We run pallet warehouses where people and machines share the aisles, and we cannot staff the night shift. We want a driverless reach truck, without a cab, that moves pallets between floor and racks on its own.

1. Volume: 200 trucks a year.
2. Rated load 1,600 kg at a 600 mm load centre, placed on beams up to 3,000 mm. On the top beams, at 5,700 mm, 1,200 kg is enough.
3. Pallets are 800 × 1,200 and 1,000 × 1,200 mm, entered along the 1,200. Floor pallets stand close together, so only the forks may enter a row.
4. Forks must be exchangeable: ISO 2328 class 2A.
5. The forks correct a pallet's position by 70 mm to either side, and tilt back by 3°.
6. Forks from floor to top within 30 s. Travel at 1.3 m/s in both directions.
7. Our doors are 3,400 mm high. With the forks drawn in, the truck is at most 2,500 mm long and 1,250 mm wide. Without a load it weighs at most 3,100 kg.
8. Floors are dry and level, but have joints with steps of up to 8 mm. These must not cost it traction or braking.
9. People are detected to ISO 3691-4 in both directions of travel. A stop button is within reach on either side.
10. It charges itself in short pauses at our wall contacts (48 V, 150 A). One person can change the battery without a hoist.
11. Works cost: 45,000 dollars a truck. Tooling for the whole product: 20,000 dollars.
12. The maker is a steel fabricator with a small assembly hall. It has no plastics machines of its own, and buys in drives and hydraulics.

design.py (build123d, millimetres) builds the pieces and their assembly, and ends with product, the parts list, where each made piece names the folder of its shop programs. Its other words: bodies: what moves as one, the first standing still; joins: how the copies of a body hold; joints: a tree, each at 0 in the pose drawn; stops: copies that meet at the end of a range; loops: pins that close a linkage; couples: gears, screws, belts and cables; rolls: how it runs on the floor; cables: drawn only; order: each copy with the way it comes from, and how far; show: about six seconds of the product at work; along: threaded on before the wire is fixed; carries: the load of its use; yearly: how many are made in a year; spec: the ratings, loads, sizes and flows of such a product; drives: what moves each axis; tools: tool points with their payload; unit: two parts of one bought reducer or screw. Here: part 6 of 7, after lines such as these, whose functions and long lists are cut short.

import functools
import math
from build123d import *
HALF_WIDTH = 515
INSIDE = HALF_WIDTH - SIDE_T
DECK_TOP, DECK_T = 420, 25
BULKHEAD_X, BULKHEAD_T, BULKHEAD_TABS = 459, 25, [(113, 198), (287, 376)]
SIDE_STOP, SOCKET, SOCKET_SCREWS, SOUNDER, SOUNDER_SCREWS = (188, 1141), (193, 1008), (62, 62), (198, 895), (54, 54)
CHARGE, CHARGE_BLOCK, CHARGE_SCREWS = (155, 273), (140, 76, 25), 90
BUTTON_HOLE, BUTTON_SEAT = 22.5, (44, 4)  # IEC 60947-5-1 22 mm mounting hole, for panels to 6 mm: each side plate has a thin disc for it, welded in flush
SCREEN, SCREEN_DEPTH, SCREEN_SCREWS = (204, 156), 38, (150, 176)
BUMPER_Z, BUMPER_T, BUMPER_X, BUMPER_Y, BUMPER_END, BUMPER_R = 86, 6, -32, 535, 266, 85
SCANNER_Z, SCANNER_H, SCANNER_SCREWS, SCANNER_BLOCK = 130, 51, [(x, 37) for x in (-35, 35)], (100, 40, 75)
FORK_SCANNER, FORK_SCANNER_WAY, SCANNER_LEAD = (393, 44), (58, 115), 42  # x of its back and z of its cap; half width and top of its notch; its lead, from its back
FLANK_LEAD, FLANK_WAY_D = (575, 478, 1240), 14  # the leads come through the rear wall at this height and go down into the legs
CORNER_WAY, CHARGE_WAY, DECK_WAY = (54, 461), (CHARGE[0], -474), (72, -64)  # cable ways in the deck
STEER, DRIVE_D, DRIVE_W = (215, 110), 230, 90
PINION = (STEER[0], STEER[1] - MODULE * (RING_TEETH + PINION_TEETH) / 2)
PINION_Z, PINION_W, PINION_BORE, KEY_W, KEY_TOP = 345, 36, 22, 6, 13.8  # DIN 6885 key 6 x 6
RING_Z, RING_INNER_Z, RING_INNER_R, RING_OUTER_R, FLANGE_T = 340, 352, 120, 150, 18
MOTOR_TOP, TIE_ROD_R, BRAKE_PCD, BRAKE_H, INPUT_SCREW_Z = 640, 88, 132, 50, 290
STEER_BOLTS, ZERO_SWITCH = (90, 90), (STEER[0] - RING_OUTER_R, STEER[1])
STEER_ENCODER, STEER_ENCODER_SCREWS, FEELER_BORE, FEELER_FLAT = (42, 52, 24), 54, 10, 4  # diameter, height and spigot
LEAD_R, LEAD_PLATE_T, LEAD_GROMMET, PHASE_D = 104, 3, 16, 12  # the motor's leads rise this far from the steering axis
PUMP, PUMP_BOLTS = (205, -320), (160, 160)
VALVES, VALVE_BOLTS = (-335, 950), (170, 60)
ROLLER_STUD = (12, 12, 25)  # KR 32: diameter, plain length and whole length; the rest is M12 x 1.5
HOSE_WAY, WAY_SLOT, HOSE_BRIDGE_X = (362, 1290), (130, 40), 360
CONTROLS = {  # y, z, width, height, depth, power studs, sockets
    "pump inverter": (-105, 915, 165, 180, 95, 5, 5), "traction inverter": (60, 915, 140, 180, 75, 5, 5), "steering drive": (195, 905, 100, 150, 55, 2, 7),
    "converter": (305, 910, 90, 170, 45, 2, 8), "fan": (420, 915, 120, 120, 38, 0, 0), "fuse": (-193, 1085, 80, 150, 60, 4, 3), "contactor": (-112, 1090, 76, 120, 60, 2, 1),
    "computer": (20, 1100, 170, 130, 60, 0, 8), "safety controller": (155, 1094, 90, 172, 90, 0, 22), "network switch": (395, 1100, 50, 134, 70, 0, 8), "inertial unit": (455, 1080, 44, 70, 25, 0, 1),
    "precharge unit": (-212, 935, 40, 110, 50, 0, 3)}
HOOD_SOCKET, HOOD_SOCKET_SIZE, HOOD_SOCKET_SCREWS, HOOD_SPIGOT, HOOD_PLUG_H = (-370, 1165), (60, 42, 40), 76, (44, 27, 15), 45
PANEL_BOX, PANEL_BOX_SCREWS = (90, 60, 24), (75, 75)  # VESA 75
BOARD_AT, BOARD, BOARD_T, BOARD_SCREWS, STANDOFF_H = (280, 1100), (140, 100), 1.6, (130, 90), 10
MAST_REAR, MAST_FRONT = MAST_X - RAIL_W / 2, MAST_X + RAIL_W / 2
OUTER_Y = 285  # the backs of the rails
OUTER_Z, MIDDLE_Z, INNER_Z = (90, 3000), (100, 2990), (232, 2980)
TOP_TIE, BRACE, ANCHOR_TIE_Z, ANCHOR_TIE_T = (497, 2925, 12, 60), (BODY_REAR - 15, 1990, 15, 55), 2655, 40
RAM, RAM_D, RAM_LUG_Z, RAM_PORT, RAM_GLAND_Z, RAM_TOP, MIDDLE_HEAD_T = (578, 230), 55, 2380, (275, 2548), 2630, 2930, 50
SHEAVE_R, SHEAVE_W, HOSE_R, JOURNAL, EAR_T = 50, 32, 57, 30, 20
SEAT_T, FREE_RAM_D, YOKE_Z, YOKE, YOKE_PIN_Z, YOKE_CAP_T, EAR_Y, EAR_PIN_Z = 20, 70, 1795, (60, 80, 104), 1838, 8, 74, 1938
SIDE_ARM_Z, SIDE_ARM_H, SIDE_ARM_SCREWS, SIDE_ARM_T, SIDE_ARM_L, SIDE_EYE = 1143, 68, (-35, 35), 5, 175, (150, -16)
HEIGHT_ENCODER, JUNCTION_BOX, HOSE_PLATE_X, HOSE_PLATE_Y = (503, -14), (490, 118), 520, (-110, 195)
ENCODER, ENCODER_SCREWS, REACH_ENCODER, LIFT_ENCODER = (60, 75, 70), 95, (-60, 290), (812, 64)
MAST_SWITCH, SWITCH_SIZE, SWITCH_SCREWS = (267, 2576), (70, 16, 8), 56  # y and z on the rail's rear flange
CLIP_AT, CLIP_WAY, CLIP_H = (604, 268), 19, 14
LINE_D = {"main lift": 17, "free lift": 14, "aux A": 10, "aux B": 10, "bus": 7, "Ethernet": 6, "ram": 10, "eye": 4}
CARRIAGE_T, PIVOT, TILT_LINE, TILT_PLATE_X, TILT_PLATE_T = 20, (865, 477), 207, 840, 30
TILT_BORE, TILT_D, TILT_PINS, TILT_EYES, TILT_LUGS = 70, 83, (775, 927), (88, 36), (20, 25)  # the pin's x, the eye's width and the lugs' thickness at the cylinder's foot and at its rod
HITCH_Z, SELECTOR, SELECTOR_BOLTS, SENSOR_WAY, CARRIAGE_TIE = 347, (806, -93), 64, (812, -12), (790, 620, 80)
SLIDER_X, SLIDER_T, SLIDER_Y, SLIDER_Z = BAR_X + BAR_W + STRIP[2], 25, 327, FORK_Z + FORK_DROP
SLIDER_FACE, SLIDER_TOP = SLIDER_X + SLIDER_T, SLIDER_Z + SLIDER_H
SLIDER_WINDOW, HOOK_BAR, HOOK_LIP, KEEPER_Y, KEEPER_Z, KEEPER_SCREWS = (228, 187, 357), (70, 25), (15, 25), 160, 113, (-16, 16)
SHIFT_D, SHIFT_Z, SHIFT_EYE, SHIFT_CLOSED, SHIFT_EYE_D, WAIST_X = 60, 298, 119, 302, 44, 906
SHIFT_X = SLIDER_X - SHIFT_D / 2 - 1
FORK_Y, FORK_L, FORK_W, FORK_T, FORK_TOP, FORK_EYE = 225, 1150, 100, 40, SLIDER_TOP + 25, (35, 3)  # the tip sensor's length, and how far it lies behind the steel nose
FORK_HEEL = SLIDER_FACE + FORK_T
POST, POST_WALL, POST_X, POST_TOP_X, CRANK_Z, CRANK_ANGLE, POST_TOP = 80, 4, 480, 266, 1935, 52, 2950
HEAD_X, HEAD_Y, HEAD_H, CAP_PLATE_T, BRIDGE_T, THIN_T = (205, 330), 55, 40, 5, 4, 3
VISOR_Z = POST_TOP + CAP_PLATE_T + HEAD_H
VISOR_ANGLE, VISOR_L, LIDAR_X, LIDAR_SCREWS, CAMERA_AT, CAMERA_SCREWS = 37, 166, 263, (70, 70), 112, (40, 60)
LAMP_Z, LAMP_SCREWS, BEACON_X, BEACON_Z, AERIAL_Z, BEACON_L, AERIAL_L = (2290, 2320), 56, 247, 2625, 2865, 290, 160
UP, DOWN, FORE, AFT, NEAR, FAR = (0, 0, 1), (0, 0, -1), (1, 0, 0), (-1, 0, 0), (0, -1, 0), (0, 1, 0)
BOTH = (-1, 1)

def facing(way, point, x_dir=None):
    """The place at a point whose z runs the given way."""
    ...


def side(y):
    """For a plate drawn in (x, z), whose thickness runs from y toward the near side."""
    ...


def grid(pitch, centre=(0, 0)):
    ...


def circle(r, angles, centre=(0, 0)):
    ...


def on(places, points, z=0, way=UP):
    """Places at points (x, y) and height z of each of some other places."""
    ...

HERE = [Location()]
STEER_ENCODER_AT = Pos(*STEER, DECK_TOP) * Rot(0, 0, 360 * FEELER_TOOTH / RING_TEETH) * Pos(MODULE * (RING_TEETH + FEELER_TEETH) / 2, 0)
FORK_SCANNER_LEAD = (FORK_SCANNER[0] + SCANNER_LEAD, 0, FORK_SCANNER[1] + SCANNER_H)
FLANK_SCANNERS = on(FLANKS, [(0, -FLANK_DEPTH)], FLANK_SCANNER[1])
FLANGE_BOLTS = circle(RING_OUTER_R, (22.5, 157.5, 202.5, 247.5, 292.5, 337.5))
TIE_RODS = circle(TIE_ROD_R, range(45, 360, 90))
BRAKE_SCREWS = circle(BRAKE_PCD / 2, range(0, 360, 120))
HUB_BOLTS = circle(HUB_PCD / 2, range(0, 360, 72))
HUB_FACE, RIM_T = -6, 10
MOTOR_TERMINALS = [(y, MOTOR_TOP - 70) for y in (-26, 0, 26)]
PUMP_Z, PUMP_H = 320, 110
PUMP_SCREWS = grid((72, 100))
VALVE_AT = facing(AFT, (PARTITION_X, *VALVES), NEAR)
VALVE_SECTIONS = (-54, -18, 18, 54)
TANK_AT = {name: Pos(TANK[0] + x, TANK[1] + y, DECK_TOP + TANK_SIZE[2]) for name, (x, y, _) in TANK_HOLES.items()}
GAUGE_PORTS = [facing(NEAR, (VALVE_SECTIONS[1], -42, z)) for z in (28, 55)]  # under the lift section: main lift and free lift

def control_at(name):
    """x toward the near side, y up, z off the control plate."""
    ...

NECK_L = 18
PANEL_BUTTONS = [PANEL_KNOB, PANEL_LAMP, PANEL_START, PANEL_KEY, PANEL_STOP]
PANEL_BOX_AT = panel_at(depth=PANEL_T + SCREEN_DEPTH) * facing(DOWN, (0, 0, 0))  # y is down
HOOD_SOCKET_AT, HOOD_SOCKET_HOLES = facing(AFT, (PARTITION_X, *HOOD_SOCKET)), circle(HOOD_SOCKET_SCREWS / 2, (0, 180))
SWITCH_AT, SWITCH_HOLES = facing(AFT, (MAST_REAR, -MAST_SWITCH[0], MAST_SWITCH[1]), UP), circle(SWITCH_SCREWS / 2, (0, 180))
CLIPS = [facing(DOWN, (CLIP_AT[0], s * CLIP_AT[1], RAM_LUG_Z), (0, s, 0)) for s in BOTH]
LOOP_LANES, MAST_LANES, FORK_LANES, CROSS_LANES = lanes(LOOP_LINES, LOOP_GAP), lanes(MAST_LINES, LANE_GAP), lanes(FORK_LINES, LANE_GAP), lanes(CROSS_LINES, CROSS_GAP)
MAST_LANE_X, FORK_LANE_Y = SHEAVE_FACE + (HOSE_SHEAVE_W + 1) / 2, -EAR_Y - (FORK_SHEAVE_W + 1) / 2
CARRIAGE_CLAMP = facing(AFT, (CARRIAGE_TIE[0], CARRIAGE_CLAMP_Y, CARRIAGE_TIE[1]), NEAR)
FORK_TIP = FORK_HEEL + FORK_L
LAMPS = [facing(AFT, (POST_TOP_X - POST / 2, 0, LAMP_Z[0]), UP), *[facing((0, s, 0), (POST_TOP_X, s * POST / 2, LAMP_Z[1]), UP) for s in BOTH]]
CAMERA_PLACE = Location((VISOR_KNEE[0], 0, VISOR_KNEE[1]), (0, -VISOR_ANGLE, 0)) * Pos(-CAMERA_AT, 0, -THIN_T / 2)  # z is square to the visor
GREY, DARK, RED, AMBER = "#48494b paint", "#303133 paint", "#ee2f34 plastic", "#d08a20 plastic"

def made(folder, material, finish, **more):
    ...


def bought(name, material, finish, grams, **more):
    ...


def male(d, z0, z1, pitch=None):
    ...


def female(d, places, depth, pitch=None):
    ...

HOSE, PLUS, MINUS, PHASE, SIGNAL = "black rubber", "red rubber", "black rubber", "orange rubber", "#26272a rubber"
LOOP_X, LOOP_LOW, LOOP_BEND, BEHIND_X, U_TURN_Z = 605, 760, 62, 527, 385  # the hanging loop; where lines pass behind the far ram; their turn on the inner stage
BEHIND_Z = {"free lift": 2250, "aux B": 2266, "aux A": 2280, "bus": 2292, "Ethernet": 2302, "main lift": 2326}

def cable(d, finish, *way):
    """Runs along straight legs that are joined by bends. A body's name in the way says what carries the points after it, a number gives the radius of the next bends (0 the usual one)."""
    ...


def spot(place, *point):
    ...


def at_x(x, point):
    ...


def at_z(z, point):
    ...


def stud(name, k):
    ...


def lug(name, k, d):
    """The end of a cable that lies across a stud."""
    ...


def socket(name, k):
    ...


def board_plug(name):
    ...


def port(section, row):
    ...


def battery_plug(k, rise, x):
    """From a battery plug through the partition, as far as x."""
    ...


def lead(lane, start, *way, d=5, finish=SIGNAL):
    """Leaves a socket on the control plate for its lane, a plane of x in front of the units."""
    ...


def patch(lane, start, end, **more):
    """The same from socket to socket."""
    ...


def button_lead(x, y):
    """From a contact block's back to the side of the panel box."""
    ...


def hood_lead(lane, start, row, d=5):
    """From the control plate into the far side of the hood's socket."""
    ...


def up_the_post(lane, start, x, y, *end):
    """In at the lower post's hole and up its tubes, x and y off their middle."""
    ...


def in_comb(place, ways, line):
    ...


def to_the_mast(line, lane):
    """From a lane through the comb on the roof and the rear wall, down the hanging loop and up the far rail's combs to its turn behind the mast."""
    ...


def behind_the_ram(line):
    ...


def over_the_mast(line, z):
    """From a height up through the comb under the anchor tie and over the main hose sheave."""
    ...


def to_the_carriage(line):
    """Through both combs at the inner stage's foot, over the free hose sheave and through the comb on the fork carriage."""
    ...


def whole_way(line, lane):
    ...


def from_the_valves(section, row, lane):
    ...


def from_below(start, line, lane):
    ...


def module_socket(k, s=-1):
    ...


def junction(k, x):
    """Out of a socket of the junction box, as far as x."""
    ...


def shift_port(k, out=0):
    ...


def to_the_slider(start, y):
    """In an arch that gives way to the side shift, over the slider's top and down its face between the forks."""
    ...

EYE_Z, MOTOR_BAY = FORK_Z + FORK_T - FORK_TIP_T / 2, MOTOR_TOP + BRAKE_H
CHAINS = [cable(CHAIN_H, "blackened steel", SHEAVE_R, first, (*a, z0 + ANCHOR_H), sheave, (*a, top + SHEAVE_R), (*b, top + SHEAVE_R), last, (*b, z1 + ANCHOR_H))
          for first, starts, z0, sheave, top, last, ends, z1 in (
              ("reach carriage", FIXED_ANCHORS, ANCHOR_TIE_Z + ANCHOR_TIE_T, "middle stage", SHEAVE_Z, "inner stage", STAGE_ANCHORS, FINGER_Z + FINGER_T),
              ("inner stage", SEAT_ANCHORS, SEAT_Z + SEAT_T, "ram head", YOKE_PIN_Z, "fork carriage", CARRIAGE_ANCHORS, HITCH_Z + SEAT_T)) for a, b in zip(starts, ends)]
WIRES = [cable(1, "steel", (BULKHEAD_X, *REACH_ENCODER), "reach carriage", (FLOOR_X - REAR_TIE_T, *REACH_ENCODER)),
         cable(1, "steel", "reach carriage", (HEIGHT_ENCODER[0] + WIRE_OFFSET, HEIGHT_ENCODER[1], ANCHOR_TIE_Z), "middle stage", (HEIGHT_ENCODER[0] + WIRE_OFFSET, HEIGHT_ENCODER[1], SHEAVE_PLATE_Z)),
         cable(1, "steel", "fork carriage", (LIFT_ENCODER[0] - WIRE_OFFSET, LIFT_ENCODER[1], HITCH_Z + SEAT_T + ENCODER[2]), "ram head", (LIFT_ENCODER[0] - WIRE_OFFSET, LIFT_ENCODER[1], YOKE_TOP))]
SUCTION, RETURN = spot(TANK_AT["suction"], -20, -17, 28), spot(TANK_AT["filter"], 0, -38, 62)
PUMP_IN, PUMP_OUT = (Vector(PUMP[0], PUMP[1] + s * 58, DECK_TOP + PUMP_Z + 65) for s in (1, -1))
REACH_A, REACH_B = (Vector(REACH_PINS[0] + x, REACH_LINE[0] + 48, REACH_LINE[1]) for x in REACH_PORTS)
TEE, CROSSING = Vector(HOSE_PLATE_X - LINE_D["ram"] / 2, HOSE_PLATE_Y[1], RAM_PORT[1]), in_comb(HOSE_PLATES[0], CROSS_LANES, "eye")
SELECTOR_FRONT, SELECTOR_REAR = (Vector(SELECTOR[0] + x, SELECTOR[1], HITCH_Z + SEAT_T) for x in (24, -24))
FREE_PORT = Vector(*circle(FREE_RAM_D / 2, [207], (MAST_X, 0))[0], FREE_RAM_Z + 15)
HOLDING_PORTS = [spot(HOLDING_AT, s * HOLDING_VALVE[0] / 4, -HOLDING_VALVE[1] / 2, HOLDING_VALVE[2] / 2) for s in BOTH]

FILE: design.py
# Oil: the pump draws 25 l/min through a 25 mm bore, at 0.85 m/s, and sends them to the bank's inlet, whose relief valve opens at 180 bar. With the rated load the free lift takes 132 bar,
# the main lift 141, the tilt 125 and the side shift 50 to 70; the rams lower through the inlet section's valve and the 10 um return filter to the tank, which breathes through its cap.
# The tilt cylinder's own valve, set to 210 bar, holds the forks while the selector stands on side shift, and if a hose bursts.
HOSES = [
    # tank to pump, pump to valves, valves to filter
    cable(34, HOSE, SUCTION, (72, 178, SUCTION.Z), (72, -30, 815), at_z(PUMP_IN.Z, PUMP_IN + (0, 70, 0)), PUMP_IN),
    cable(17, HOSE, PUMP_OUT, PUMP_OUT - (0, 62, 0), (100, PUMP_OUT.Y - 62, PUMP_OUT.Z + 20), (100, port(3, 0).Y, port(3, 0).Z), port(3, 0)),
    cable(22, HOSE, port(3, 1), at_x(100, port(3, 1)), (60, -240, 900), (60, 210, 900), (RETURN.X, 290, RETURN.Z), RETURN),
    # both ends of the reach cylinder
    cable(10, HOSE, port(2, 0), at_x(140, port(2, 0)), (80, -250, 760), (72, -55, 640), (72, -55, 280), at_z(200, REACH_A + (0, 35, 0)), REACH_A + (0, 35, 0), REACH_A),
    cable(10, HOSE, port(2, 1), at_x(126, port(2, 1)), (60, -250, 750), (64, -70, 630), (64, -70, 260), (130, -68, 185), (360, -68, 185), (440, -43, REACH_B.Z), REACH_B + (0, 34, 0), REACH_B),
    # main lift: to the tee, and on to both side rams
    cable(LINE_D["main lift"], HOSE, *from_the_valves(1, 0, 126), *to_the_mast("main lift", 126), (TEE.X - 33, HOSE_WAY[0] + LOOP_LANES["main lift"], BEHIND_Z["main lift"]), (TEE.X - 33, TEE.Y, 2400), TEE - (33, 0, 26.5)),
    *[cable(LINE_D["ram"], HOSE, "reach carriage", TEE + (0, s * 22, 0), (TEE.X, s * RAM_PORT[0], TEE.Z), (RAM[0] - 12, s * RAM_PORT[0], TEE.Z)) for s in BOTH],
    # free lift
    cable(LINE_D["free lift"], HOSE, *from_the_valves(1, 1, 180), *whole_way("free lift", 180), (MAST_LANE_X + MAST_LANES["free lift"], -HOSE_R, FREE_PORT.Z), FREE_PORT),
    # the auxiliary pair to the selector, and from there to the tilt cylinder's holding valve and the side-shift cylinder
    *[cable(LINE_D[line], HOSE, *from_the_valves(0, row, lane), *whole_way(line, lane), *to_the_carriage(line), SELECTOR_REAR + (-40, y, 130), SELECTOR_REAR + (-40, y, 34), SELECTOR_REAR + (0, y, 34))
      for line, row, lane, y in (("aux A", 0, 150, -6), ("aux B", 1, 164, 10))],
    *[cable(8, HOSE, "fork carriage", (SELECTOR[0] + 5 * s, SELECTOR[1], HITCH_Z + SEAT_T), (SELECTOR[0] + 5 * s, SELECTOR[1], HITCH_Z - 12), "tilt barrel", (end.X, SELECTOR[1], end.Z), end) for s, end in zip(BOTH, HOLDING_PORTS)],
    cable(8, HOSE, "fork carriage", SELECTOR_FRONT + (0, 14, 44), SELECTOR_FRONT + (40, 14, 44), (880, 40, 400), "tilt frame", shift_port(0, 40), shift_port(0)),
    cable(8, HOSE, "fork carriage", SELECTOR_FRONT + (0, -14, 32), SELECTOR_FRONT + (45, -14, 32), "tilt frame", shift_port(1, 36), shift_port(1)),
]

# Supply rails
#   48 V, 400 A peak, from the 280 Ah battery and its plug, which is the isolator: 355 A fuse and 400 A contactor, then the pump inverter (350 A peak, 200 A working, 95 mm2).
#   48 V behind the contactor: the traction inverter (250 A peak, 80 A working, 35 mm2 on a 150 A fuse) and the steering drive (4 mm2 on a 30 A fuse).
#   48 V ahead of the contactor: the converter (9 A, 2.5 mm2 on a 15 A fuse), which the key switch turns on and off; with it off, contactor and precharge relay are open and the truck draws nothing.
#   48 V across the contactor: the precharge unit (10 ohm, 5.8 A at most, 1.5 mm2 on a 10 A fuse) fills the drives' 40 mF in 1.2 s. The contactor closes when they report 95%, on less than 200 A.
#   The charging contacts (150 A, 35 mm2) and the socket (80 A, 16 mm2) each have their own plug, fuse and contactor in the battery. Its BMS closes only the one whose charger has answered: the other stays dead.
#   24 V, 16 A, from the converter: computer, safety controller, network switch, valve board and the logic of the three drives. The safety controller feeds its scanners, its sensors and the brake,
#     the switch its cameras, lidar and aerial.
# Who drives or reads what
#   Computer: the drives' CAN bus, which runs through pump inverter, traction inverter and steering drive to the inertial unit; the valve board's CAN bus; screen, oil sensor, the battery's BMS,
#     safety controller and network switch.
#   Pump inverter: pump motor (three phases) and its sensors. Traction inverter: traction motor (three phases) and its sensors. Steering drive: steering motor, its encoder and zero switch.
#   Safety controller: three stop buttons, mode selector, reset button, status lamp, all five scanners, safety edge, traction, steering and reach encoder and both lift pressure sensors, and the two lift
#     encoders over the valve board's bus; out go the coils of contactor and precharge relay, the safe-torque-off inputs of all three drives, the valve board's enable and both poles of the brake's coil (1.7 A).
#     A stop button so cuts every drive and drops the brake, whatever the drives do. Speed and steering angle choose the scanners' fields and limit the speed in a turn.
#     Forks first, the fork-side scanner's field lies ahead of the fork tips and the load. With the forks under travel height, the mast reached out or that field cut short at a pallet, the truck only creeps.
#     It weighs the load by the lift pressure, and takes the enable away outside the load chart or when a chain goes slack.
#   Valve board: the four sections' coils, lamps, light bar, sounder and fan, and CAN with 24 V, 1.4 A, up the mast to the junction box (main-lift encoder, mast switch, both photo eyes) and
#     the carriage module (selector coil, free-lift encoder, both cylinders' position sensors, fork-tip eyes).
#   Network switch: lidar, depth camera, aerial and, by a cable of its own over the mast, the pallet camera.
POWER = [
    cable(18, PLUS, *battery_plug(0, 12, 170), (200, -300, 1130), lug("fuse", 1, 18) + (-24, -50, 8), lug("fuse", 1, 18)),
    cable(18, MINUS, *battery_plug(0, -10, 196), (196, -290, 1015), (204, stud("pump inverter", 4).Y, 960), lug("pump inverter", 4, 18)),
    cable(18, PLUS, lug("fuse", 0, 18), lug("contactor", 1, 18)),
    cable(18, PLUS, lug("contactor", 0, 18), (198, -105, 1015), (198, stud("pump inverter", 3).Y, 930), lug("pump inverter", 3, 18)),
    cable(18, PLUS, lug("contactor", 0, 18), (208, -125, 1045), (208, -185, 1035), lug("fuse", 2, 18)),
    cable(12, PLUS, lug("fuse", 3, 12), (215, -170, 1075), (180, -20, 1010), (200, stud("traction inverter", 3).Y, 930), lug("traction inverter", 3, 12)),
    cable(12, MINUS, lug("pump inverter", 4, 12), (180, -130, 890), (180, -30, 890), lug("traction inverter", 4, 12)),
    lead(234, socket("fuse", 2), (234, -242, 1115), (234, -242, 950), at_x(234, socket("precharge unit", 1)), socket("precharge unit", 1), d=4, finish=PLUS),
    lead(243, socket("precharge unit", 0), stud("fuse", 2) - (0, 0, 7), d=4, finish=PLUS),
    patch(172, socket("fuse", 1), stud("steering drive", 0), finish=PLUS),
    cable(5, MINUS, lug("traction inverter", 4, 5), (212, stud("traction inverter", 4).Y + 10, 830), (212, stud("steering drive", 1).Y - 10, 830), lug("steering drive", 1, 5)),
    patch(180, socket("fuse", 0), stud("converter", 0), finish=PLUS), patch(215, stud("steering drive", 1), stud("converter", 1), finish=MINUS),
    *[cable(14, PHASE, lug("pump inverter", k, 14), at_z(790, lug("pump inverter", k, 14)), (x, PUMP[1] + 123, 700), (x, PUMP[1] + 123, DECK_TOP + 212)) for k, x in enumerate((PUMP[0] + 26, PUMP[0], PUMP[0] - 26))],
    # the traction motor's leads stand in a free arch, 470 long between ends that are never 260 apart
    *[cable(PHASE_D, PHASE, lug("traction inverter", k, PHASE_D), at_z(945, lug("traction inverter", k, PHASE_D)), (140, STEER[1] - y - 12, 945), "drive unit", (STEER[0] - LEAD_R, STEER[1] - y, MOTOR_TOP + 30), (STEER[0] - LEAD_R, STEER[1] - y, z + 6))
      for k, (y, z) in enumerate(MOTOR_TERMINALS)],
    *[cable(12, finish, *battery_plug(2, rise, 256 + 8 * s), (256 + 8 * s, -474, 860), (256 + 8 * s, -474, 700), (CHARGE[0] + 8 * s, CHARGE_WAY[1], 560), (CHARGE[0] + 8 * s, CHARGE_WAY[1], CHARGE[1]), (CHARGE[0] + 8 * s, -HALF_WIDTH, CHARGE[1]))
      for s, rise, finish in ((-1, 8, PLUS), (1, -8, MINUS))],
    *[cable(9, finish, *battery_plug(1, rise - 10, 285), (SOCKET[0], -392, SOCKET[1] + rise), (SOCKET[0], 40 - HALF_WIDTH, SOCKET[1] + rise)) for rise, finish in ((8, PLUS), (-8, MINUS))],
]

SIGNALS = [
    # 24 V, both buses and the safety lines on the control plate
    *[patch(lane, socket("converter", k), end, d=6) for k, (lane, end) in enumerate(((190, socket("computer", 0)), (183, socket("safety controller", 12)), (205, socket("network switch", 6)), (235, board_plug("supply"))))],
    *[patch(lane, socket("converter", k), socket(*end), d=4) for k, lane, end in ((5, 132, ("pump inverter", 4)), (6, 162, ("traction inverter", 3)), (7, 228, ("steering drive", 6)))],
    patch(125, socket("safety controller", 5), socket("precharge unit", 2), d=4),
    patch(176, socket("computer", 1), board_plug("bus")), patch(162, socket("computer", 3), socket("network switch", 7)), patch(197, socket("computer", 4), socket("safety controller", 2)),
    *[patch(lane, socket(*start), socket(*end)) for lane, start, end in (
        (169, ("computer", 2), ("pump inverter", 1)), (190, ("pump inverter", 0), ("traction inverter", 4)), (205, ("traction inverter", 0), ("steering drive", 3)), (169, ("steering drive", 4), ("inertial unit", 0)))],
    patch(245, board_plug("fan"), spot(control_at("fan"), 0, 0, CONTROLS["fan"][4] - 4), d=4),
    *[patch(lane, socket("safety controller", k), end) for k, lane, end in ((14, 176, socket("pump inverter", 2)), (13, 197, socket("traction inverter", 1)), (9, 190, socket("steering drive", 5)), (11, 169, socket("contactor", 0)), (0, 197, board_plug("bus")))],
    lead(190, socket("computer", 7), *battery_plug(0, 25, 190)[::-1]),
    # valve coils, pressure sensors, oil sensor and sounder
    *[lead(lane, board_plug(name), (lane, VALVES[0] - x, VALVES[1] + 88), spot(VALVE_AT, x, 88, 58)) for lane, name, x in zip((155, 148, 141, 134), ("auxiliary", "lift", "reach", "lower"), VALVE_SECTIONS)],
    *[lead(lane, socket("safety controller", k), (lane, y, 840), (end.X, y, 840), at_z(840, end), end) for lane, k, y, end in zip((160, 153), (16, 17), (-212, -222), [spot(VALVE_AT * place, 0, 0, 44) for place in GAUGE_PORTS])],
    lead(210, socket("computer", 6), (210, 330, 900), spot(TANK_AT["sensor"], 0, 0, 70), spot(TANK_AT["sensor"], 0, 0, 24), d=4),
    lead(127, board_plug("sounder"), (127, -420, 1060), (SOUNDER[0] - 20, -430, SOUNDER[1]), (SOUNDER[0] - 20, 30 - INSIDE, SOUNDER[1]), d=4),
    # motors' sensors, brake, steering motor, steering encoder and reach encoder
    lead(183, socket("pump inverter", 3), (130, -200, 760), (130, -200, 700), (PUMP[0] - 45, PUMP[1] + 78, 700)),
    lead(170, socket("traction inverter", 2), (170, STEER[1] - 10, 790), "drive unit", (STEER[0] - 45, STEER[1], MOTOR_BAY + 20), (STEER[0] - 45, STEER[1], MOTOR_BAY)),
    lead(198, socket("safety controller", 18), (198, STEER[1] + 40, 850), "drive unit", (STEER[0], STEER[1] + 78, MOTOR_BAY + 20), (STEER[0], STEER[1] + 78, MOTOR_TOP), d=4),
    lead(190, socket("safety controller", 10), (190, STEER[1] + 25, 830), (STEER[0], STEER[1], 790), "drive unit", (*STEER, MOTOR_BAY + 26)),
    lead(190, socket("steering drive", 0), (150, -20, 780), "rocker", (130, PINION[1], 660), (PINION[0] - 50, PINION[1], 660), d=9, finish=PHASE),
    lead(178, socket("steering drive", 1), (150, -40, 790), "rocker", (150, PINION[1], 708), (PINION[0] - 32, PINION[1], 708)),
    lead(164, socket("steering drive", 2), (50, 240, 760), (40, 200, 520), "rocker", (*ZERO_SWITCH, 500), (*ZERO_SWITCH, DECK_TOP + 30), d=4),
    lead(184, socket("safety controller", 19), (184, 10, 980), (120, -10, 720), "rocker", spot(STEER_ENCODER_AT, 0, 0, 130), spot(STEER_ENCODER_AT, 0, 0, STEER_ENCODER[1])),
    lead(155, socket("safety controller", 15), (110, -70, 740), (80, -70, 600), (80, -70, 280), (140, -78, 200), (340, -78, 200), (350, -72, REACH_ENCODER[1] + 10), (BULKHEAD_X - ENCODER[2], -72, REACH_ENCODER[1] + 10)),
    # scanners, safety edge, buttons and screen
    *[lead(lane, socket("safety controller", k), (lane - 30, y, 930), (66, y, 520), (CORNER_WAY[0], s * CORNER_WAY[1], 440), (CORNER_WAY[0], s * CORNER_WAY[1], SCANNER_Z + SCANNER_H), d=6) for s, k, lane, y in ((-1, 8, 120, -460), (1, 6, 134, 474))],
    lead(112, socket("safety controller", 21), (112, -56, 740), (83, -61, 600), (83, -61, 290), (145, -64, 200), (380, -64, 200), at_z(200, FORK_SCANNER_LEAD), FORK_SCANNER_LEAD, d=6),
    # both flank scanners share a plug; their leads run over the roof and down behind the body into the legs
    *[lead(206, socket("safety controller", 20), *way, (140, s * FLANK_LEAD[1], FLANK_LEAD[2]), (FLANK_LEAD[0], s * FLANK_LEAD[1], FLANK_LEAD[2]), (FLANK_LEAD[0], s * FLANK_LEAD[1], 200), at_z(184, end), end, d=6)
      for s, way, end in zip(BOTH, ([(100, 215, 1040), (100, 215, FLANK_LEAD[2])], [(108, 235, 1040)]), [spot(place, 0, SCANNER_LEAD, SCANNER_H) for place in FLANK_SCANNERS])],
    lead(113, socket("safety controller", 7), (113, -470, 900), (CHARGE[0], CHARGE_WAY[1] + 14, 500), (CHARGE[0], CHARGE_WAY[1] + 14, 260), (149, -445, 210), (149, -445, 102), (85, -509, 102), (63, -531, BUMPER_Z + 10), d=4),
    *[lead(SIDE_STOP[0] + dx, socket("safety controller", k), (SIDE_STOP[0] + dx, s * 380, SIDE_STOP[1] + 50), (SIDE_STOP[0], s * 420, SIDE_STOP[1]), (SIDE_STOP[0], s * (HALF_WIDTH - BUTTON_SEAT[1] - 46), SIDE_STOP[1])) for s, k, dx in ((-1, 1, -14), (1, 3, -4))],
    hood_lead(188, socket("safety controller", 4), -12, d=7), hood_lead(228, socket("computer", 5), 0), hood_lead(217, socket("converter", 4), 12),
    *[button_lead(*point) for point in PANEL_BUTTONS],
    cable(4, SIGNAL, spot(PANEL_BOX_AT, 0, -PANEL_BOX[1] / 2, 18), spot(PANEL_BOX_AT, 0, -62, 18), spot(PANEL_BOX_AT, 0, -62, 0)),
    # the hood's cable hangs in a loop, 1,200 long: the hood is drawn off and set down before its plug is pulled
    cable(12, SIGNAL, spot(PANEL_BOX_AT, 0, PANEL_BOX[1] / 2, 14), spot(PANEL_BOX_AT, 0, 115, 14), (32, -20, 940), (32, -40, 720), (32, -300, 720), (36, HOOD_SOCKET[0], 1000), (100, *HOOD_SOCKET),
          spot(HOOD_SOCKET_AT, 0, 0, HOOD_SOCKET_SIZE[2] + HOOD_PLUG_H)),
    # the post: lidar, depth camera, aerial, lamps and light bar
    up_the_post(205, socket("network switch", 0), 3, 0, (LIDAR_X, 0, VISOR_Z + THIN_T)),
    up_the_post(198, socket("network switch", 1), 10, 9, (POST_TOP_X - 10, 9, POST_TOP + 22), (HEAD_X[0] - 14, 9, POST_TOP + 22), spot(CAMERA_PLACE, 62, 9, -20), spot(CAMERA_PLACE, 38, 9, -20)),
    up_the_post(191, socket("network switch", 2), 14, -8, (BEACON_X, -8, AERIAL_Z - 60), (BEACON_X, -8, AERIAL_Z), (BEACON_X, -POST / 2, AERIAL_Z)),
    *[up_the_post(212 + 7 * k, board_plug("lamps"), x, y, (POST_TOP_X - x, y, lamp.position.Z), lamp.position) for k, (lamp, x, y) in enumerate(zip(LAMPS, (-10, 0, 0), (0, -9, 9)))],
    up_the_post(233, board_plug("lamps"), 7, -14, (BEACON_X, -14, BEACON_Z - 240), (BEACON_X, -14, BEACON_Z - BEACON_L / 2 - 22), (BEACON_X, -POST / 2 - 17, BEACON_Z - BEACON_L / 2 - 22), (BEACON_X, -POST / 2 - 17, BEACON_Z - BEACON_L / 2 + 14)),
    # the outer mast: junction box, main-lift encoder
    cable(LINE_D["bus"], SIGNAL, *from_below(board_plug("mast"), "bus", 225), *to_the_mast("bus", 225), behind_the_ram("bus")[0], (BEHIND_X, 230, BEHIND_Z["bus"]), (428, 144, 2400), 0, *junction(2, 428)[:0:-1]),
    cable(5, SIGNAL, *junction(3, 433), (433, HEIGHT_ENCODER[1], ANCHOR_TIE_Z - 40), (HEIGHT_ENCODER[0] - ENCODER[0] / 2, HEIGHT_ENCODER[1], ANCHOR_TIE_Z - 40)),
    cable(4, SIGNAL, *junction(4, 441), (460, 60, ANCHOR_TIE_Z - 8), (460, -190, ANCHOR_TIE_Z - 8), (520, -MAST_SWITCH[0], ANCHOR_TIE_Z - 8), spot(SWITCH_AT, 64, 0, 4), spot(SWITCH_AT, SWITCH_SIZE[0] / 2, 0, 4)),
    *[cable(LINE_D["eye"], SIGNAL, *junction(k, 438), *via, (545, s * 290, CROSSING.Z), (575, s * 291, 2520), spot(clip, CLIP_WAY, 0, -40), spot(clip, CLIP_WAY, 0, 50), (MAST_REAR - 4, s * 281, 2260),
            (MAST_REAR - 4, s * 281, 1240), (MAST_REAR - 4, s * 294, 1200), (MAST_REAR + 24, s * 294, SIDE_ARM_Z + SIDE_EYE[1]), (MAST_FRONT - 9, s * 294, SIDE_ARM_Z + SIDE_EYE[1]), (MAST_FRONT - 9, s * (OUTER_Y + SIDE_EYE[0] - 11), SIDE_ARM_Z + SIDE_EYE[1]))
      for s, k, clip, via in ((-1, 1, CLIPS[0], [(438, 0, 2568), CROSSING + (0, 60, 0), CROSSING - (0, 150, 0)]), (1, 5, CLIPS[1], [(438, 235, 2590), (505, 262, CROSSING.Z + 6)]))],
    # the carriage: module, selector coil, free-lift encoder, position sensors, pallet camera and fork-tip eyes
    cable(LINE_D["bus"], SIGNAL, *junction(0, 425), (425, 92, 2470), *over_the_mast("bus", 2470), *to_the_carriage("bus"), at_z(535, in_comb(CARRIAGE_CLAMP, FORK_LANES, "bus")), at_z(535, module_socket(0)), module_socket(0)),
    cable(4, SIGNAL, "fork carriage", module_socket(0, 1), at_z(680, module_socket(0, 1)), (840, -80, 680), (840, -85, 540), (*SELECTOR, 510), (*SELECTOR, HITCH_Z + SEAT_T + 110)),
    cable(5, SIGNAL, "fork carriage", module_socket(5), at_z(HITCH_Z + SEAT_T + ENCODER[2], module_socket(5))),
    cable(5, SIGNAL, "fork carriage", module_socket(2), at_z(430, module_socket(2)), (*SENSOR_WAY, 385), (*SENSOR_WAY, 330), "tilt barrel", (TILT_PINS[0], SENSOR_WAY[1], 305), (TILT_PINS[0], SENSOR_WAY[1], TILT_LINE + 24)),
    cable(5, SIGNAL, "fork carriage", module_socket(3), at_z(400, module_socket(3)), (882, 10, 375), "tilt frame", (882, 40, SHIFT_Z), (SHIFT_X - SHIFT_D / 2, 40, SHIFT_Z)),
    cable(LINE_D["Ethernet"], SIGNAL, *from_below(socket("network switch", 3), "Ethernet", 215), *whole_way("Ethernet", 215), *to_the_carriage("Ethernet"),
          *to_the_slider(in_comb(CARRIAGE_CLAMP, FORK_LANES, "Ethernet"), -85), (SLIDER_FACE + 6, -85, SLIDER_WINDOW[1] + 60), (SLIDER_X + 16, -85, SLIDER_WINDOW[1] + 20), (SLIDER_X + 16, -50, SLIDER_WINDOW[1] + 20)),
    *[cable(4, SIGNAL, "fork carriage", module_socket(k), *to_the_slider(module_socket(k), s * 64), (SLIDER_FACE + 6, s * 64, KEEPER_Z + 20), (SLIDER_FACE + 6, s * (FORK_Y - 54), KEEPER_Z + 20), (SLIDER_FACE + 6, s * (FORK_Y - 54), EYE_Z),
            (FORK_HEEL + 30, s * (FORK_Y - 47), EYE_Z), (FORK_TIP - 110, s * (FORK_Y - 47), EYE_Z), (FORK_TIP - 49, s * (FORK_Y - 39), EYE_Z), (FORK_TIP - 49, s * (FORK_Y - 6), EYE_Z)) for s, k in ((-1, 1), (1, 4))],
]
CABLES = CHAINS + WIRES + HOSES + POWER + SIGNALS


RAISED = {"free lift": 225}  # the backrest and the forks are clear of legs and floor
FORKS = ["Near fork-1", "Far fork-1"]

product = {
    "name": "Autonomous reach truck, 1,600 kg",
    "yearly": 200,
    "pieces": {
        # chassis
        "Deck": made("deck", "structural steel S355", GREY),
        "Bulkhead": made("bulkhead", "structural steel S355", GREY),
        "Near side plate": made("near_side_plate", "structural steel S355", GREY),
        "Far side plate": made("far_side_plate", "structural steel S355", GREY),
        "Button plate": made("button_plate", "mild steel S235", GREY),
        "Skirt": made("skirt", "mild steel S235", GREY),
        "Partition": made("partition", "mild steel S235", GREY),
        "Roof": made("roof", "mild steel S235", GREY),
        "Rear wall": made("rear_wall", "mild steel S235", GREY),
        "Battery rail": made("battery_rail", "mild steel S235", GREY),
        "Track roller stud": bought("stud-type track roller bearing KR 32, 32 x 14, sealed", "steel", "steel", 45, threads=[male(ROLLER_STUD[0], -ROLLER_STUD[1], -ROLLER_STUD[2], 1.5)]),
        "Track roller": bought("stud-type track roller bearing KR 32, 32 x 14, sealed", "steel", "steel", 55),
        "Track roller nut": {"bought": "ISO4035 M12x1.5"},
        "Hose bridge": made("hose_bridge", "mild steel S235", GREY),
        "Strap lug": made("strap_lug", "mild steel S235", GREY),
        "Partition grommet": bought("oblong cable grommet sleeve 210 x 50 x 25, EPDM", "rubber", "black rubber", 47),
        "Wall grommet": bought("oblong cable grommet sleeve 130 x 40 x 15, EPDM", "rubber", "black rubber", 19),
        "Corner grommet": bought("cable grommet sleeve for a 26 mm hole, EPDM", "rubber", "black rubber", 7),
        "Charge grommet": bought("cable grommet sleeve for a 44 mm hole, EPDM", "rubber", "black rubber", 11),
        "Hose grommet": bought("cable grommet sleeve for a 40 mm hole, EPDM", "rubber", "black rubber", 10),
        "Battery bracket": made("battery_bracket", "mild steel S235", GREY),
        "Door ledge": made("door_ledge", "mild steel S235", GREY),
        "Hood tab": made("hood_tab", "mild steel S235", GREY),
        "Guard loop": made("guard_loop", "mild steel S235", GREY),
        "Reach lug": made("reach_lug", "structural steel S355", GREY),
        "Leg rail": made("leg_rail", "structural steel S355", GREY),
        "Leg top": made("leg_top", "structural steel S355", GREY),
        "Leg floor": made("leg_floor", "structural steel S355", GREY),
        "Wheel carrier": made("wheel_carrier", "structural steel S355", GREY),
        "Axle": made("axle", "structural steel S355", GREY),
        "Mudguard": made("mudguard", "mild steel S235", GREY),
        "Foot": made("foot", "mild steel S235", GREY),
        "Wheel housing screw": {"bought": "ISO4762 M8x12", "finish": "blackened steel"},
        "Near ballast": made("near_ballast", "mild steel S235", GREY),
        "Far ballast": made("far_ballast", "mild steel S235", GREY),
        "Ballast bolt": {"bought": "ISO4762 M16x55"},
        "Heel ballast": made("heel_ballast", "mild steel S235", GREY),
        "Heel bolt": {"bought": "ISO4762 M16x130"},
        "Cross ballast": made("cross_ballast", "mild steel S235", GREY),
        "Wall ballast": made("wall_ballast", "mild steel S235", GREY),
        "Buffer": bought("rubber buffer 40 x 20 with M8 stud, 70 Shore A", "rubber", "black rubber", 60, threads=[male(8, 0, -18)]),
        "Reach track": made("reach_track", "wear steel 450 HB", "blackened steel"),
        "Track screw": {"bought": "ISO4762 M6x22", "finish": "blackened steel"},
        "Reach stop": made("reach_stop", "structural steel S355", GREY),
        "Reach stop screw": {"bought": "ISO4762 M12x35"},
        # load wheels
        "Hub": made("hub", "steel C45", "blackened steel"),
        "Load tyre": bought("press-on polyurethane tyre 254 x 102 x 180, 2,200 kg", "polyurethane", "#e6e6e2 plastic", 5200),
        "Wheel bearing inner ring": bought("ball bearing 6210-2RS, 50 x 90 x 20", "steel", "steel", 150),
        "Wheel bearing outer ring": bought("ball bearing 6210-2RS, 50 x 90 x 20", "steel", "steel", 310),
        "Hub circlip": bought("bore circlip DIN 472 90 x 3, groove 93.5 x 3.15", "spring steel", "blackened steel", 31),
        "Bearing spacer": made("bearing_spacer", "mild steel S235", "blackened steel"),
        "Axle washer": made("axle_washer", "mild steel S235", "zinc steel"),
        "Axle screw": {"bought": "ISO10642 M12x35"},
        "Wheel cap": made("wheel_cap", "mild steel S235", GREY),
        "Wheel cap screw": {"bought": "ISO7380 M6x16", "finish": "blackened steel"},
        # rocker and castor
        "Rocker plate": made("rocker_plate", "structural steel S355", GREY),
        "Rocker arm": made("rocker_arm", "structural steel S355", GREY),
        "Castor seat": made("castor_seat", "structural steel S355", GREY),
        "Rocker ear": made("rocker_ear", "structural steel S355", GREY),
        "Trunnion": made("trunnion", "structural steel S355", GREY),
        "Rocker block": made("rocker_block", "structural steel S355", "blackened steel"),
        "Rocker bush": bought("flanged PTFE-lined wrapped bush ISO 3547, 30 x 34 x 26", "steel", "bronze", 45),
        "Rocker bolt": {"bought": "ISO4762 M12x45"},
        "Castor plate": bought("swivel castor, polyurethane 130 x 70, 750 kg", "steel", "black paint", 2200),
        "Castor fork": bought("swivel castor, polyurethane 130 x 70, 750 kg", "steel", "black paint", 1900),
        "Castor wheel": bought("swivel castor, polyurethane 130 x 70, 750 kg", "polyurethane", AMBER, 2900),
        "Castor bolt": {"bought": "ISO4762 M10x25"},
        # bumper and scanners
        "Corner guard": made("corner_guard", "mild steel S235", GREY),
        "Guard hanger screw": {"bought": "ISO4762 M8x20"},
        "Scanner block": made("scanner_block", "aluminium 6061-T6", "black paint"),
        "Safety scanner": bought("safety laser scanner 24 V 4 W, 275 degrees, protective field 4 m, PL d, two OSSD outputs", "aluminium", "black plastic", 670, threads=female(5, on([side(0)], SCANNER_SCREWS), 14)),
        "Scanner screw": {"bought": "ISO4762 M5x55"},
        "Scanner bracket": made("scanner_bracket", "mild steel S235", GREY),
        "Bracket grommet": bought("cable grommet for a 26 mm hole, EPDM", "rubber", "black rubber", 3),
        "Bracket screw, thread lock": {"bought": "ISO4762 M5x16"},
        "Bracket bolt, thread lock": {"bought": "ISO4762 M8x20"},
        "Flank bracket": made("flank_bracket", "steel DC01", GREY),
        "Flank scanner screw": {"bought": "ISO4762 M5x12"},
        "Flank bracket screw": {"bought": "ISO7380 M6x10", "finish": "blackened steel"},
        "Flank grommet": bought("cable grommet for a 14 mm hole, EPDM", "rubber", "black rubber", 2),
        "Bumper": made("bumper", "mild steel S235", GREY),
        "Bumper rib": made("bumper_rib", "mild steel S235", GREY),
        "Safety edge": bought("pressure-sensitive safety edge 24 V, EPDM profile 22 x 20, two-channel", "rubber EPDM", "black rubber", 900),

        "Guard wing": made("guard_wing", "steel DC01", GREY),
        "Wing screw": {"bought": "ISO7380 M6x10", "finish": "blackened steel"},
        "Bumper stay": made("bumper_stay", "mild steel S235", "black paint"),
        "Bumper screw": {"bought": "ISO4762 M10x130", "finish": "blackened steel"},
        # drive unit
        "Slewing inner ring": bought("slewing ring with outer teeth, module 3, 112 teeth, sealed, with a zero mark", "steel", "blackened steel", 7400),
        "Slewing gear ring": bought("slewing ring with outer teeth, module 3, 112 teeth, sealed, with a zero mark", "steel", "blackened steel", 11000, threads=female(10, on(HERE, FLANGE_BOLTS, RING_Z, DOWN), 26)),
        "Ring bolt": {"bought": "ISO4762 M10x65"},
        "Gearbox housing": bought("vertical drive gearbox 22:1, helical and bevel, 750 N m", "cast iron", "black paint", 24000, threads=female(8, on(HERE, TIE_RODS, RING_Z), FLANGE_T)),
        "Input pinion": bought("vertical drive gearbox 22:1, helical and bevel, 750 N m", "steel", "steel", 480),
        "Layshaft": bought("vertical drive gearbox 22:1, helical and bevel, 750 N m", "steel", "steel", 3600),
        "Layshaft bearing": bought("vertical drive gearbox 22:1, helical and bevel, 750 N m", "steel", "steel", 130),
        "Output shaft": bought("vertical drive gearbox 22:1, helical and bevel, 750 N m", "steel", "steel", 5200, threads=female(12, on(HERE, HUB_BOLTS, HUB_FACE, DOWN), 15)),
        "Outer taper bearing": bought("vertical drive gearbox 22:1, helical and bevel, 750 N m", "steel", "steel", 270),
        "Inner taper bearing": bought("vertical drive gearbox 22:1, helical and bevel, 750 N m", "steel", "steel", 230),
        "Hub seal": bought("vertical drive gearbox 22:1, helical and bevel, 750 N m", "rubber NBR", "black rubber", 25),
        "Gearbox bolt": {"bought": "ISO4762 M10x40"},
        "Stop dog": made("stop_dog", "structural steel S355", "zinc steel"),
        "Dog bolt": {"bought": "ISO4762 M10x50"},
        "Drive rim": bought("drive wheel 230 x 90, 1,750 kg, polyurethane on cast iron, five bolts", "cast iron", "black paint", 5300),
        "Drive tyre": bought("drive wheel 230 x 90, 1,750 kg, polyurethane on cast iron, five bolts", "polyurethane", AMBER, 1800),
        "Wheel bolt": {"bought": "ISO4762 M12x25"},
        "Traction motor housing": bought("AC traction motor 48 V 3 kW, 2,750 rpm, with sensor bearing and temperature sensor", "aluminium", "black paint", 5200, threads=female(6, on(HERE, BRAKE_SCREWS, MOTOR_TOP), 16)),
        "Traction stator": bought("AC traction motor 48 V 3 kW, 2,750 rpm, with sensor bearing and temperature sensor", "steel", "copper", 14000),
        "Traction rotor": bought("AC traction motor 48 V 3 kW, 2,750 rpm, with sensor bearing and temperature sensor", "steel", "steel", 8200, threads=female(8, [facing(DOWN, (0, 0, 298))], 18)),
        "Input pinion screw": {"bought": "ISO4762 M8x20"},
        "Rotor bearing": bought("AC traction motor 48 V 3 kW, 2,750 rpm, with sensor bearing and temperature sensor", "steel", "steel", 130),
        "Lead plate": made("lead_plate", "steel DC01", "zinc steel"),
        "Lead grommet": bought("cable grommet for a 16 mm hole, EPDM", "rubber", "black rubber", 1),
        "Tie rod": bought("motor tie bolt M8 x 315, socket head", "steel", "zinc steel", 130, threads=[male(8, -285, -315)]),
        "Brake body": bought("spring-applied brake 32 N m, 24 V 40 W, bore 20", "steel", "black paint", 4200, threads=female(4, on(HERE, circle(38, (90, 270)), BRAKE_H), 10)),
        "Brake disc": bought("spring-applied brake 32 N m, 24 V 40 W, bore 20", "steel", "steel", 450),
        "Brake screw": {"bought": "ISO4762 M6x60"},
        "Traction encoder": bought("hollow-shaft safety encoder 24 V, 64 pulses, bore 20", "aluminium", "aluminium", 220),
        "Traction encoder screw": {"bought": "ISO4762 M4x12"},
        "Steering motor": bought("steering servo gear motor 48 V 400 W, planetary 40:1, absolute encoder", "steel", "black paint", 8500),
        "Steering shaft": bought("steering servo gear motor 48 V 400 W, planetary 40:1, absolute encoder", "steel", "steel", 500, threads=female(8, [facing(DOWN, (0, 0, PINION_Z - DECK_TOP + 0.5))], 21)),
        "Steering pinion": made("steering_pinion", "alloy steel 42CrMo4", "blackened steel"),
        "Pinion washer": made("pinion_washer", "mild steel S235", "zinc steel"),
        "Pinion screw": {"bought": "ISO4762 M8x20"},
        "Steering motor bolt": {"bought": "ISO4762 M8x30"},
        "Steering zero switch": bought("inductive proximity sensor M12, 24 V, range 4 mm", "brass", "nickel", 40, threads=[male(12, 0, -DECK_T - 7, 1)]),
        "Steering encoder": bought("multiturn absolute safety encoder 24 V, 42 mm, PL d, CANopen Safety, 10 mm shaft with a flat", "aluminium", "aluminium", 230),
        "Steering encoder screw": {"bought": "ISO4762 M4x12"},
        "Encoder shaft": bought("multiturn absolute safety encoder 24 V, 42 mm, PL d, CANopen Safety, 10 mm shaft with a flat", "stainless steel", "steel", 65, threads=female(4, [facing(DOWN, (0, 0, 0.5))], 11.5)),
        "Encoder pinion": bought("measuring pinion, module 3, 16 teeth, 15 wide, 10 mm bore with a flat", "acetal (POM)", "black plastic", 37),
        "Encoder pinion washer": bought("large washer ISO7093 M4, 12 x 1", "steel", "zinc steel", 0.8),
        "Encoder pinion screw": {"bought": "ISO4762 M4x10"},
        # hydraulic supply
        "Pump motor": bought("AC pump motor 48 V 8 kW S3, with speed and temperature sensor", "steel", "black paint", 42000, threads=female(8, on(HERE, PUMP_SCREWS, PUMP_Z), 20)),
        "Pump motor bolt": {"bought": "ISO4762 M10x35"},
        "Gear pump": bought("gear pump 11 cm3, 25 l/min, 180 bar", "aluminium", "aluminium", 3600),
        "Pump screw": {"bought": "ISO4762 M8x30"},
        "Valve bank": bought("proportional valve bank, four sections, 24 V 18 W coils, 180 bar relief, load-holding valves", "cast iron", "blackened steel", 7800, threads=female(12, GAUGE_PORTS, 12, 1.5)),
        "Valve bank screw": {"bought": "ISO4762 M8x30"},
        "Pressure sensor": bought("pressure transducer 250 bar, 24 V, two channels of 4 to 20 mA", "stainless steel", "steel", 70, threads=[male(12, 0, -10, 1.5)]),
        "Oil tank": made("oil_tank", "HDPE", "#e4dcb4 plastic"),
        "Tank grommet": bought("tank grommet for a 25 mm hole, NBR", "rubber", "black rubber", 3),
        "Suction grommet": bought("tank grommet for a 38 mm hole, NBR", "rubber", "black rubber", 5),
        "Filter grommet": bought("tank grommet for a 50 mm hole, NBR", "rubber", "black rubber", 7),
        "Breather cap": bought("push-in filler breather cap 20 mm with dipstick, 10 um", "PA6", "black plastic", 55),
        "Oil sensor": bought("push-in oil level and temperature sensor 24 V", "PA6", "black plastic", 60),
        "Tank elbow": bought("push-in suction elbow, 29 mm bore, with dip tube and strainer", "PA6", "black plastic", 170),
        "Return filter": bought("tank-top return filter 10 um, 40 l/min, with bypass, clogging indicator and dip tube", "PA6", "black plastic", 450),
        "Tank strap": made("tank_strap", "mild steel S235", "zinc steel"),
        "Tank chock": made("tank_chock", "mild steel S235", "zinc steel"),
        "Chock screw": {"bought": "ISO4762 M8x50"},
        "Strap screw": {"bought": "ISO4762 M8x16"},
        "Reach barrel": bought("hydraulic cylinder 50/30 x 560, eye ends for 25 mm pins, 180 bar", "steel", "black paint", 6200),
        "Reach rod": bought("hydraulic cylinder 50/30 x 560, eye ends for 25 mm pins, 180 bar", "steel", "chrome", 4600),
        "Reach pin": made("reach_pin", "alloy steel 42CrMo4", "blackened steel"),
        "Reach circlip": bought("shaft circlip DIN 471 25 x 1.2, groove 23.9 x 1.3", "spring steel", "blackened steel", 2),
        # battery and controls
        "Battery": bought("lithium iron phosphate battery 48 V 280 Ah in a steel case, with protection BMS, thermistors, two charge inputs (150 A and 80 A) that each have their own fuse and contactor, three sockets and a pull handle", "steel", "#202124 paint", 185000),
        "Battery screw": {"bought": "ISO4762 M10x20"},
        "Battery plug": bought("battery plug 80 V 350 A, two poles, keyed, with pilot contacts and grip", "PBT-GF30 V0", "grey plastic", 480),
        "Control plate": made("control_plate", "aluminium 5052-H32", "aluminium"),
        "Control plate screw": {"bought": "ISO4762 M8x20"},
        "Pump inverter": bought("AC motor inverter 48 V 350 A, CAN, safe torque off, 24 V logic supply", "PBT-GF30 V0", "black plastic", 2900),
        "Traction inverter": bought("AC motor inverter 48 V 250 A, CAN, safe torque off, 24 V logic supply", "PBT-GF30 V0", "black plastic", 1700),
        "Steering drive": bought("steering servo drive 48 V 30 A, CAN, safe torque off, 24 V logic supply", "PBT-GF30 V0", "black plastic", 750),
        "Converter": bought("isolated DC/DC converter 48 V to 24 V, 400 W, with remote on and off", "aluminium", "aluminium", 900),
        "Fuse": bought("fuse block 80 V: ANL fuses 355 A and 150 A, and plug ways fused at 15 A, 30 A and 10 A", "PBT-GF30 V0", "black plastic", 520),
        "Contactor": bought("main contactor 48 V 400 A, 24 V coil, mirror contact", "PBT-GF30 V0", "black plastic", 900),
        "Precharge unit": bought("precharge unit 80 V: relay with 24 V coil and mirror contact, and a 10 ohm 50 W resistor", "aluminium", "aluminium", 220),
        "Computer": bought("fanless navigation computer 24 V 45 W, CAN, Ethernet, Wi-Fi", "aluminium", "grey paint", 1600),
        "Safety controller": bought("safety controller 24 V 6 W, dual-channel inputs, two-pole safe outputs of 2 A, 4 to 20 mA inputs, CANopen Safety", "PBT-GF30 V0", "yellow plastic", 450),
        "Network switch": bought("Ethernet switch 24 V 5 W, eight ports that pass 24 V on to their devices", "aluminium", "grey paint", 380),
        "Inertial unit": bought("inertial sensor 24 V, CAN", "PBT-GF30 V0", "orange plastic", 90),
        "Fan": bought("blower fan 24 V 6 W, 120 x 38", "PBT-GF30 V0", "black plastic", 280),
        "Control screw": {"bought": "ISO4762 M5x12"},
        "Standoff": bought("hexagon standoff M3 x 10, male and female", "brass", "brass", 2, threads=[male(3, 0, -6), *female(3, [Pos(0, 0, STANDOFF_H)], 7)]),
        "Valve board": made("valve_board", "FR4", "green"),
        "Board screw": {"bought": "ISO4762 M3x6"},
        "Wire encoder": bought("draw-wire encoder 24 V, CANopen Safety, 2.5 m", "aluminium", "black paint", 520),
        "Encoder screw": {"bought": "ISO4762 M5x16"},
        # sides, hood and screen
        "Door": made("door", "mild steel S235", GREY),
        "Door screw": {"bought": "ISO7380 M5x10", "finish": "blackened steel"},
        "Service cover": made("service_cover", "steel DC01", GREY),
        "Service cover screw": {"bought": "ISO7380 M4x10", "finish": "blackened steel"},
        "Charging contacts": bought("charging contact block 48 V 150 A, two poles", "PA6-GF30 V0", "#37383a plastic", 520),
        "Contact screw": {"bought": "ISO4762 M6x22", "finish": "blackened steel"},
        "Charging socket": bought("charging socket 48 V 80 A with spring cap", "PA6", "black plastic", 210),
        "Socket cap": bought("charging socket 48 V 80 A with spring cap", "PA6", RED, 45),
        "Socket screw": {"bought": "ISO7380 M5x12", "finish": "blackened steel"},
        "Sounder": bought("voice sounder 24 V 3 W", "ABS", "black plastic", 120),
        "Sounder screw": {"bought": "ISO4762 M4x10"},
        "Stop button": bought("emergency stop operator 22 mm, red mushroom, twist release", "PA6", RED, 30, threads=[male(22, -2, -NECK_L, 1.5)]),
        "Mode selector": bought("mode selector operator 22 mm, three positions", "PA6", "black plastic", 30, threads=[male(22, -2, -NECK_L, 1.5)]),
        "Status lamp": bought("pilot lamp head 22 mm, white, LED 24 V", "PC", "white plastic", 15, threads=[male(22, -2, -NECK_L, 1.5)]),
        "Reset button": bought("push button operator 22 mm, flush", "PA6", "#37383a plastic", 15, threads=[male(22, -2, -NECK_L, 1.5)]),
        "Key switch": bought("key switch operator 22 mm, with key", "zinc", "black plastic", 55, threads=[male(22, -2, -NECK_L, 1.5)]),
        "Contact block": bought("contact block 24 V 3 A, two poles, with ring nut for 22 mm operators", "PA6", "grey plastic", 32, threads=female(22, HERE, 16, 1.5)),
        "Hood": made("hood", "ABS", RED),
        "Hood washer": bought("sealing washer 5 x 10 x 2, EPDM", "rubber", "black rubber", 0.1),
        "Hood screw": {"bought": "ISO7380 M5x12", "finish": "blackened steel"},
        "Screen panel": made("screen_panel", "mild steel S235", GREY),
        "Panel screw": {"bought": "ISO7380 M5x10", "finish": "blackened steel"},
        "Touch screen": bought("touch screen 10.4 inch, 24 V 8 W, Ethernet, VESA 75", "glass", "#4a4c50 plastic", 1100, threads=female(4, on(HERE, grid(PANEL_BOX_SCREWS), -SCREEN_DEPTH, DOWN), 10)),
        "Screen screw": {"bought": "ISO7380 M4x8"},
        "Panel box": bought("terminal box 90 x 60 x 24 with 24 spring terminals and cable glands, on a VESA 75 flange", "PC", "grey plastic", 140),
        "Panel box screw": {"bought": "ISO4762 M4x10"},
        "Hood socket": bought("surface-mounted industrial socket, 16 poles and Ethernet, keyed", "PA6", "grey plastic", 110),
        "Hood socket screw": {"bought": "ISO4762 M5x12"},
        "Hood plug": bought("industrial plug, 16 poles and Ethernet, keyed, with latch and cable gland", "PA6", "grey plastic", 90),
        # sensor post
        "Post foot": made("post_foot", "mild steel S235", DARK),
        "Lower post": made("lower_post", "mild steel S235", DARK),
        "Post crank": made("post_crank", "mild steel S235", DARK),
        "Upper post": made("upper_post", "mild steel S235", DARK),
        "Post cap": made("post_cap", "mild steel S235", DARK),
        "Lidar bridge": made("lidar_bridge", "steel DC01", DARK),
        "Post bolt": {"bought": "ISO4762 M12x25"},
        "Visor": made("visor", "steel DC01", DARK),
        "Lidar": bought("3D navigation lidar 24 V 10 W, 360 degrees, Ethernet", "aluminium", "black paint", 800),
        "Lidar screw": {"bought": "ISO7380 M4x12", "finish": "blackened steel"},
        "Depth camera": bought("time-of-flight obstacle camera 24 V 8 W, Ethernet", "aluminium", "black paint", 620, threads=female(4, on(HERE, grid(CAMERA_SCREWS)), 10)),
        "Camera screw": {"bought": "ISO7380 M4x10", "finish": "blackened steel"},
        "Warning lamp": bought("LED floor line lamp 24 V 6 W", "aluminium", "black paint", 260),
        "Post grommet": bought("cable grommet for a 9 mm hole, EPDM", "rubber", "black rubber", 0.5),
        "Post sleeve": bought("cable grommet for a 44 mm hole, EPDM", "rubber", "black rubber", 3),
        "Light bar": bought("LED signal light bar 24 V 4 W", "PC", "black plastic", 140),
        "Aerial": bought("Wi-Fi access client 24 V 4 W with aerial, Ethernet", "ASA", "#37383a plastic", 240),
        "Post screw": {"bought": "ISO7380 M4x8", "finish": "blackened steel"},
        # reach carriage and outer mast
        "Mast floor": made("mast_floor", "structural steel S355", DARK),
        "Outer rail": made("outer_rail", "structural steel S355", GREY),
        "Rear tie": made("rear_tie", "structural steel S355", DARK),
        "Cheek": made("cheek", "structural steel S355", GREY),
        "Rod lug": made("rod_lug", "structural steel S355", DARK),
        "Reach stub": made("reach_stub", "structural steel S355", DARK),
        "Brace arm": made("brace_arm", "structural steel S355", GREY),
        "Brace": made("brace", "structural steel S355", DARK),
        "Ram lug": made("ram_lug", "structural steel S355", DARK),
        "Anchor tie": made("anchor_tie", "structural steel S355", DARK),
        "Hose plate": made("hose_plate", "structural steel S355", DARK),
        "Loop bracket": made("loop_bracket", "structural steel S355", DARK),
        "Comb plate": made("comb_plate", "structural steel S355", DARK),
        "Head plate": made("head_plate", "structural steel S355", GREY),
        "Top tie": made("top_tie", "structural steel S355", DARK),
        "Guide shim": made("guide_shim", "steel DC01", "zinc steel"),
        "Head guide": made("head_guide", "phosphor bronze", "bronze"),
        "Head washer": bought("large washer ISO7093 M12, 37 x 3", "steel", "blackened steel", 22),
        "Head stop": {"bought": "ISO4762 M12x55", "finish": "blackened steel"},
        "Guide screw": {"bought": "ISO10642 M12x40"},
        "Mast switch": bought("magnetic position switch 24 V, range 30 mm", "PBT-GF30", "grey plastic", 25),
        "Switch screw": {"bought": "ISO7380 M4x16", "finish": "blackened steel"},
        "Mast magnet": bought("self-adhesive switching magnet 40 x 16 x 8", "steel", "black plastic", 25),
        "Cable clip": bought("cable clamp for a 4 mm cable, one M5 screw", "PA6", "grey plastic", 6),
        "Clip screw": {"bought": "ISO4762 M5x25", "finish": "blackened steel"},
        "Side arm": made("side_arm", "mild steel S235", "black paint"),
        "Side arm screw": {"bought": "ISO4762 M8x16"},
        "Photo eye": bought("photoelectric sensor 24 V with M12 nose", "PBT-GF30", "grey plastic", 20, threads=[male(12, 0, -10, 1)]),
        "Hose clamp": bought("hose comb clamp for lines of 14, 10, 10, 6, 7 and 17 mm", "PP", "black plastic", 50),
        "Pipe clamp": bought("hose comb clamp for lines of 10 and 4 mm", "PP", "black plastic", 60),
        "Mast clamp": bought("hose comb clamp for lines of 6, 7, 10, 10 and 14 mm", "PP", "black plastic", 35),
        "Line clamp": bought("hose comb clamp for lines of 10, 10, 7 and 6 mm", "PP", "black plastic", 30),
        "Hose tee": bought("hydraulic tee block G 3/8, 250 bar", "steel", "blackened steel", 900),
        "Clamp screw": {"bought": "ISO4762 M6x30"},
        "Junction box": bought("sensor junction box 24 V, CAN, M12 sockets", "PA6", "#37383a plastic", 420),
        "Junction box screw": {"bought": "ISO4762 M5x16"},
        "Side ram barrel": bought("hydraulic cylinder, plunger 45 x 2150, single-acting, 180 bar, hose-burst valve, end cushion", "steel", DARK, 14500, threads=[male(16, -15, -44)]),
        "Side ram rod": bought("hydraulic cylinder, plunger 45 x 2150, single-acting, 180 bar, hose-burst valve, end cushion", "steel", "chrome", 21000, threads=female(12, [Pos(0, 0, RAM_TOP - OUTER_Z[0])], 28)),
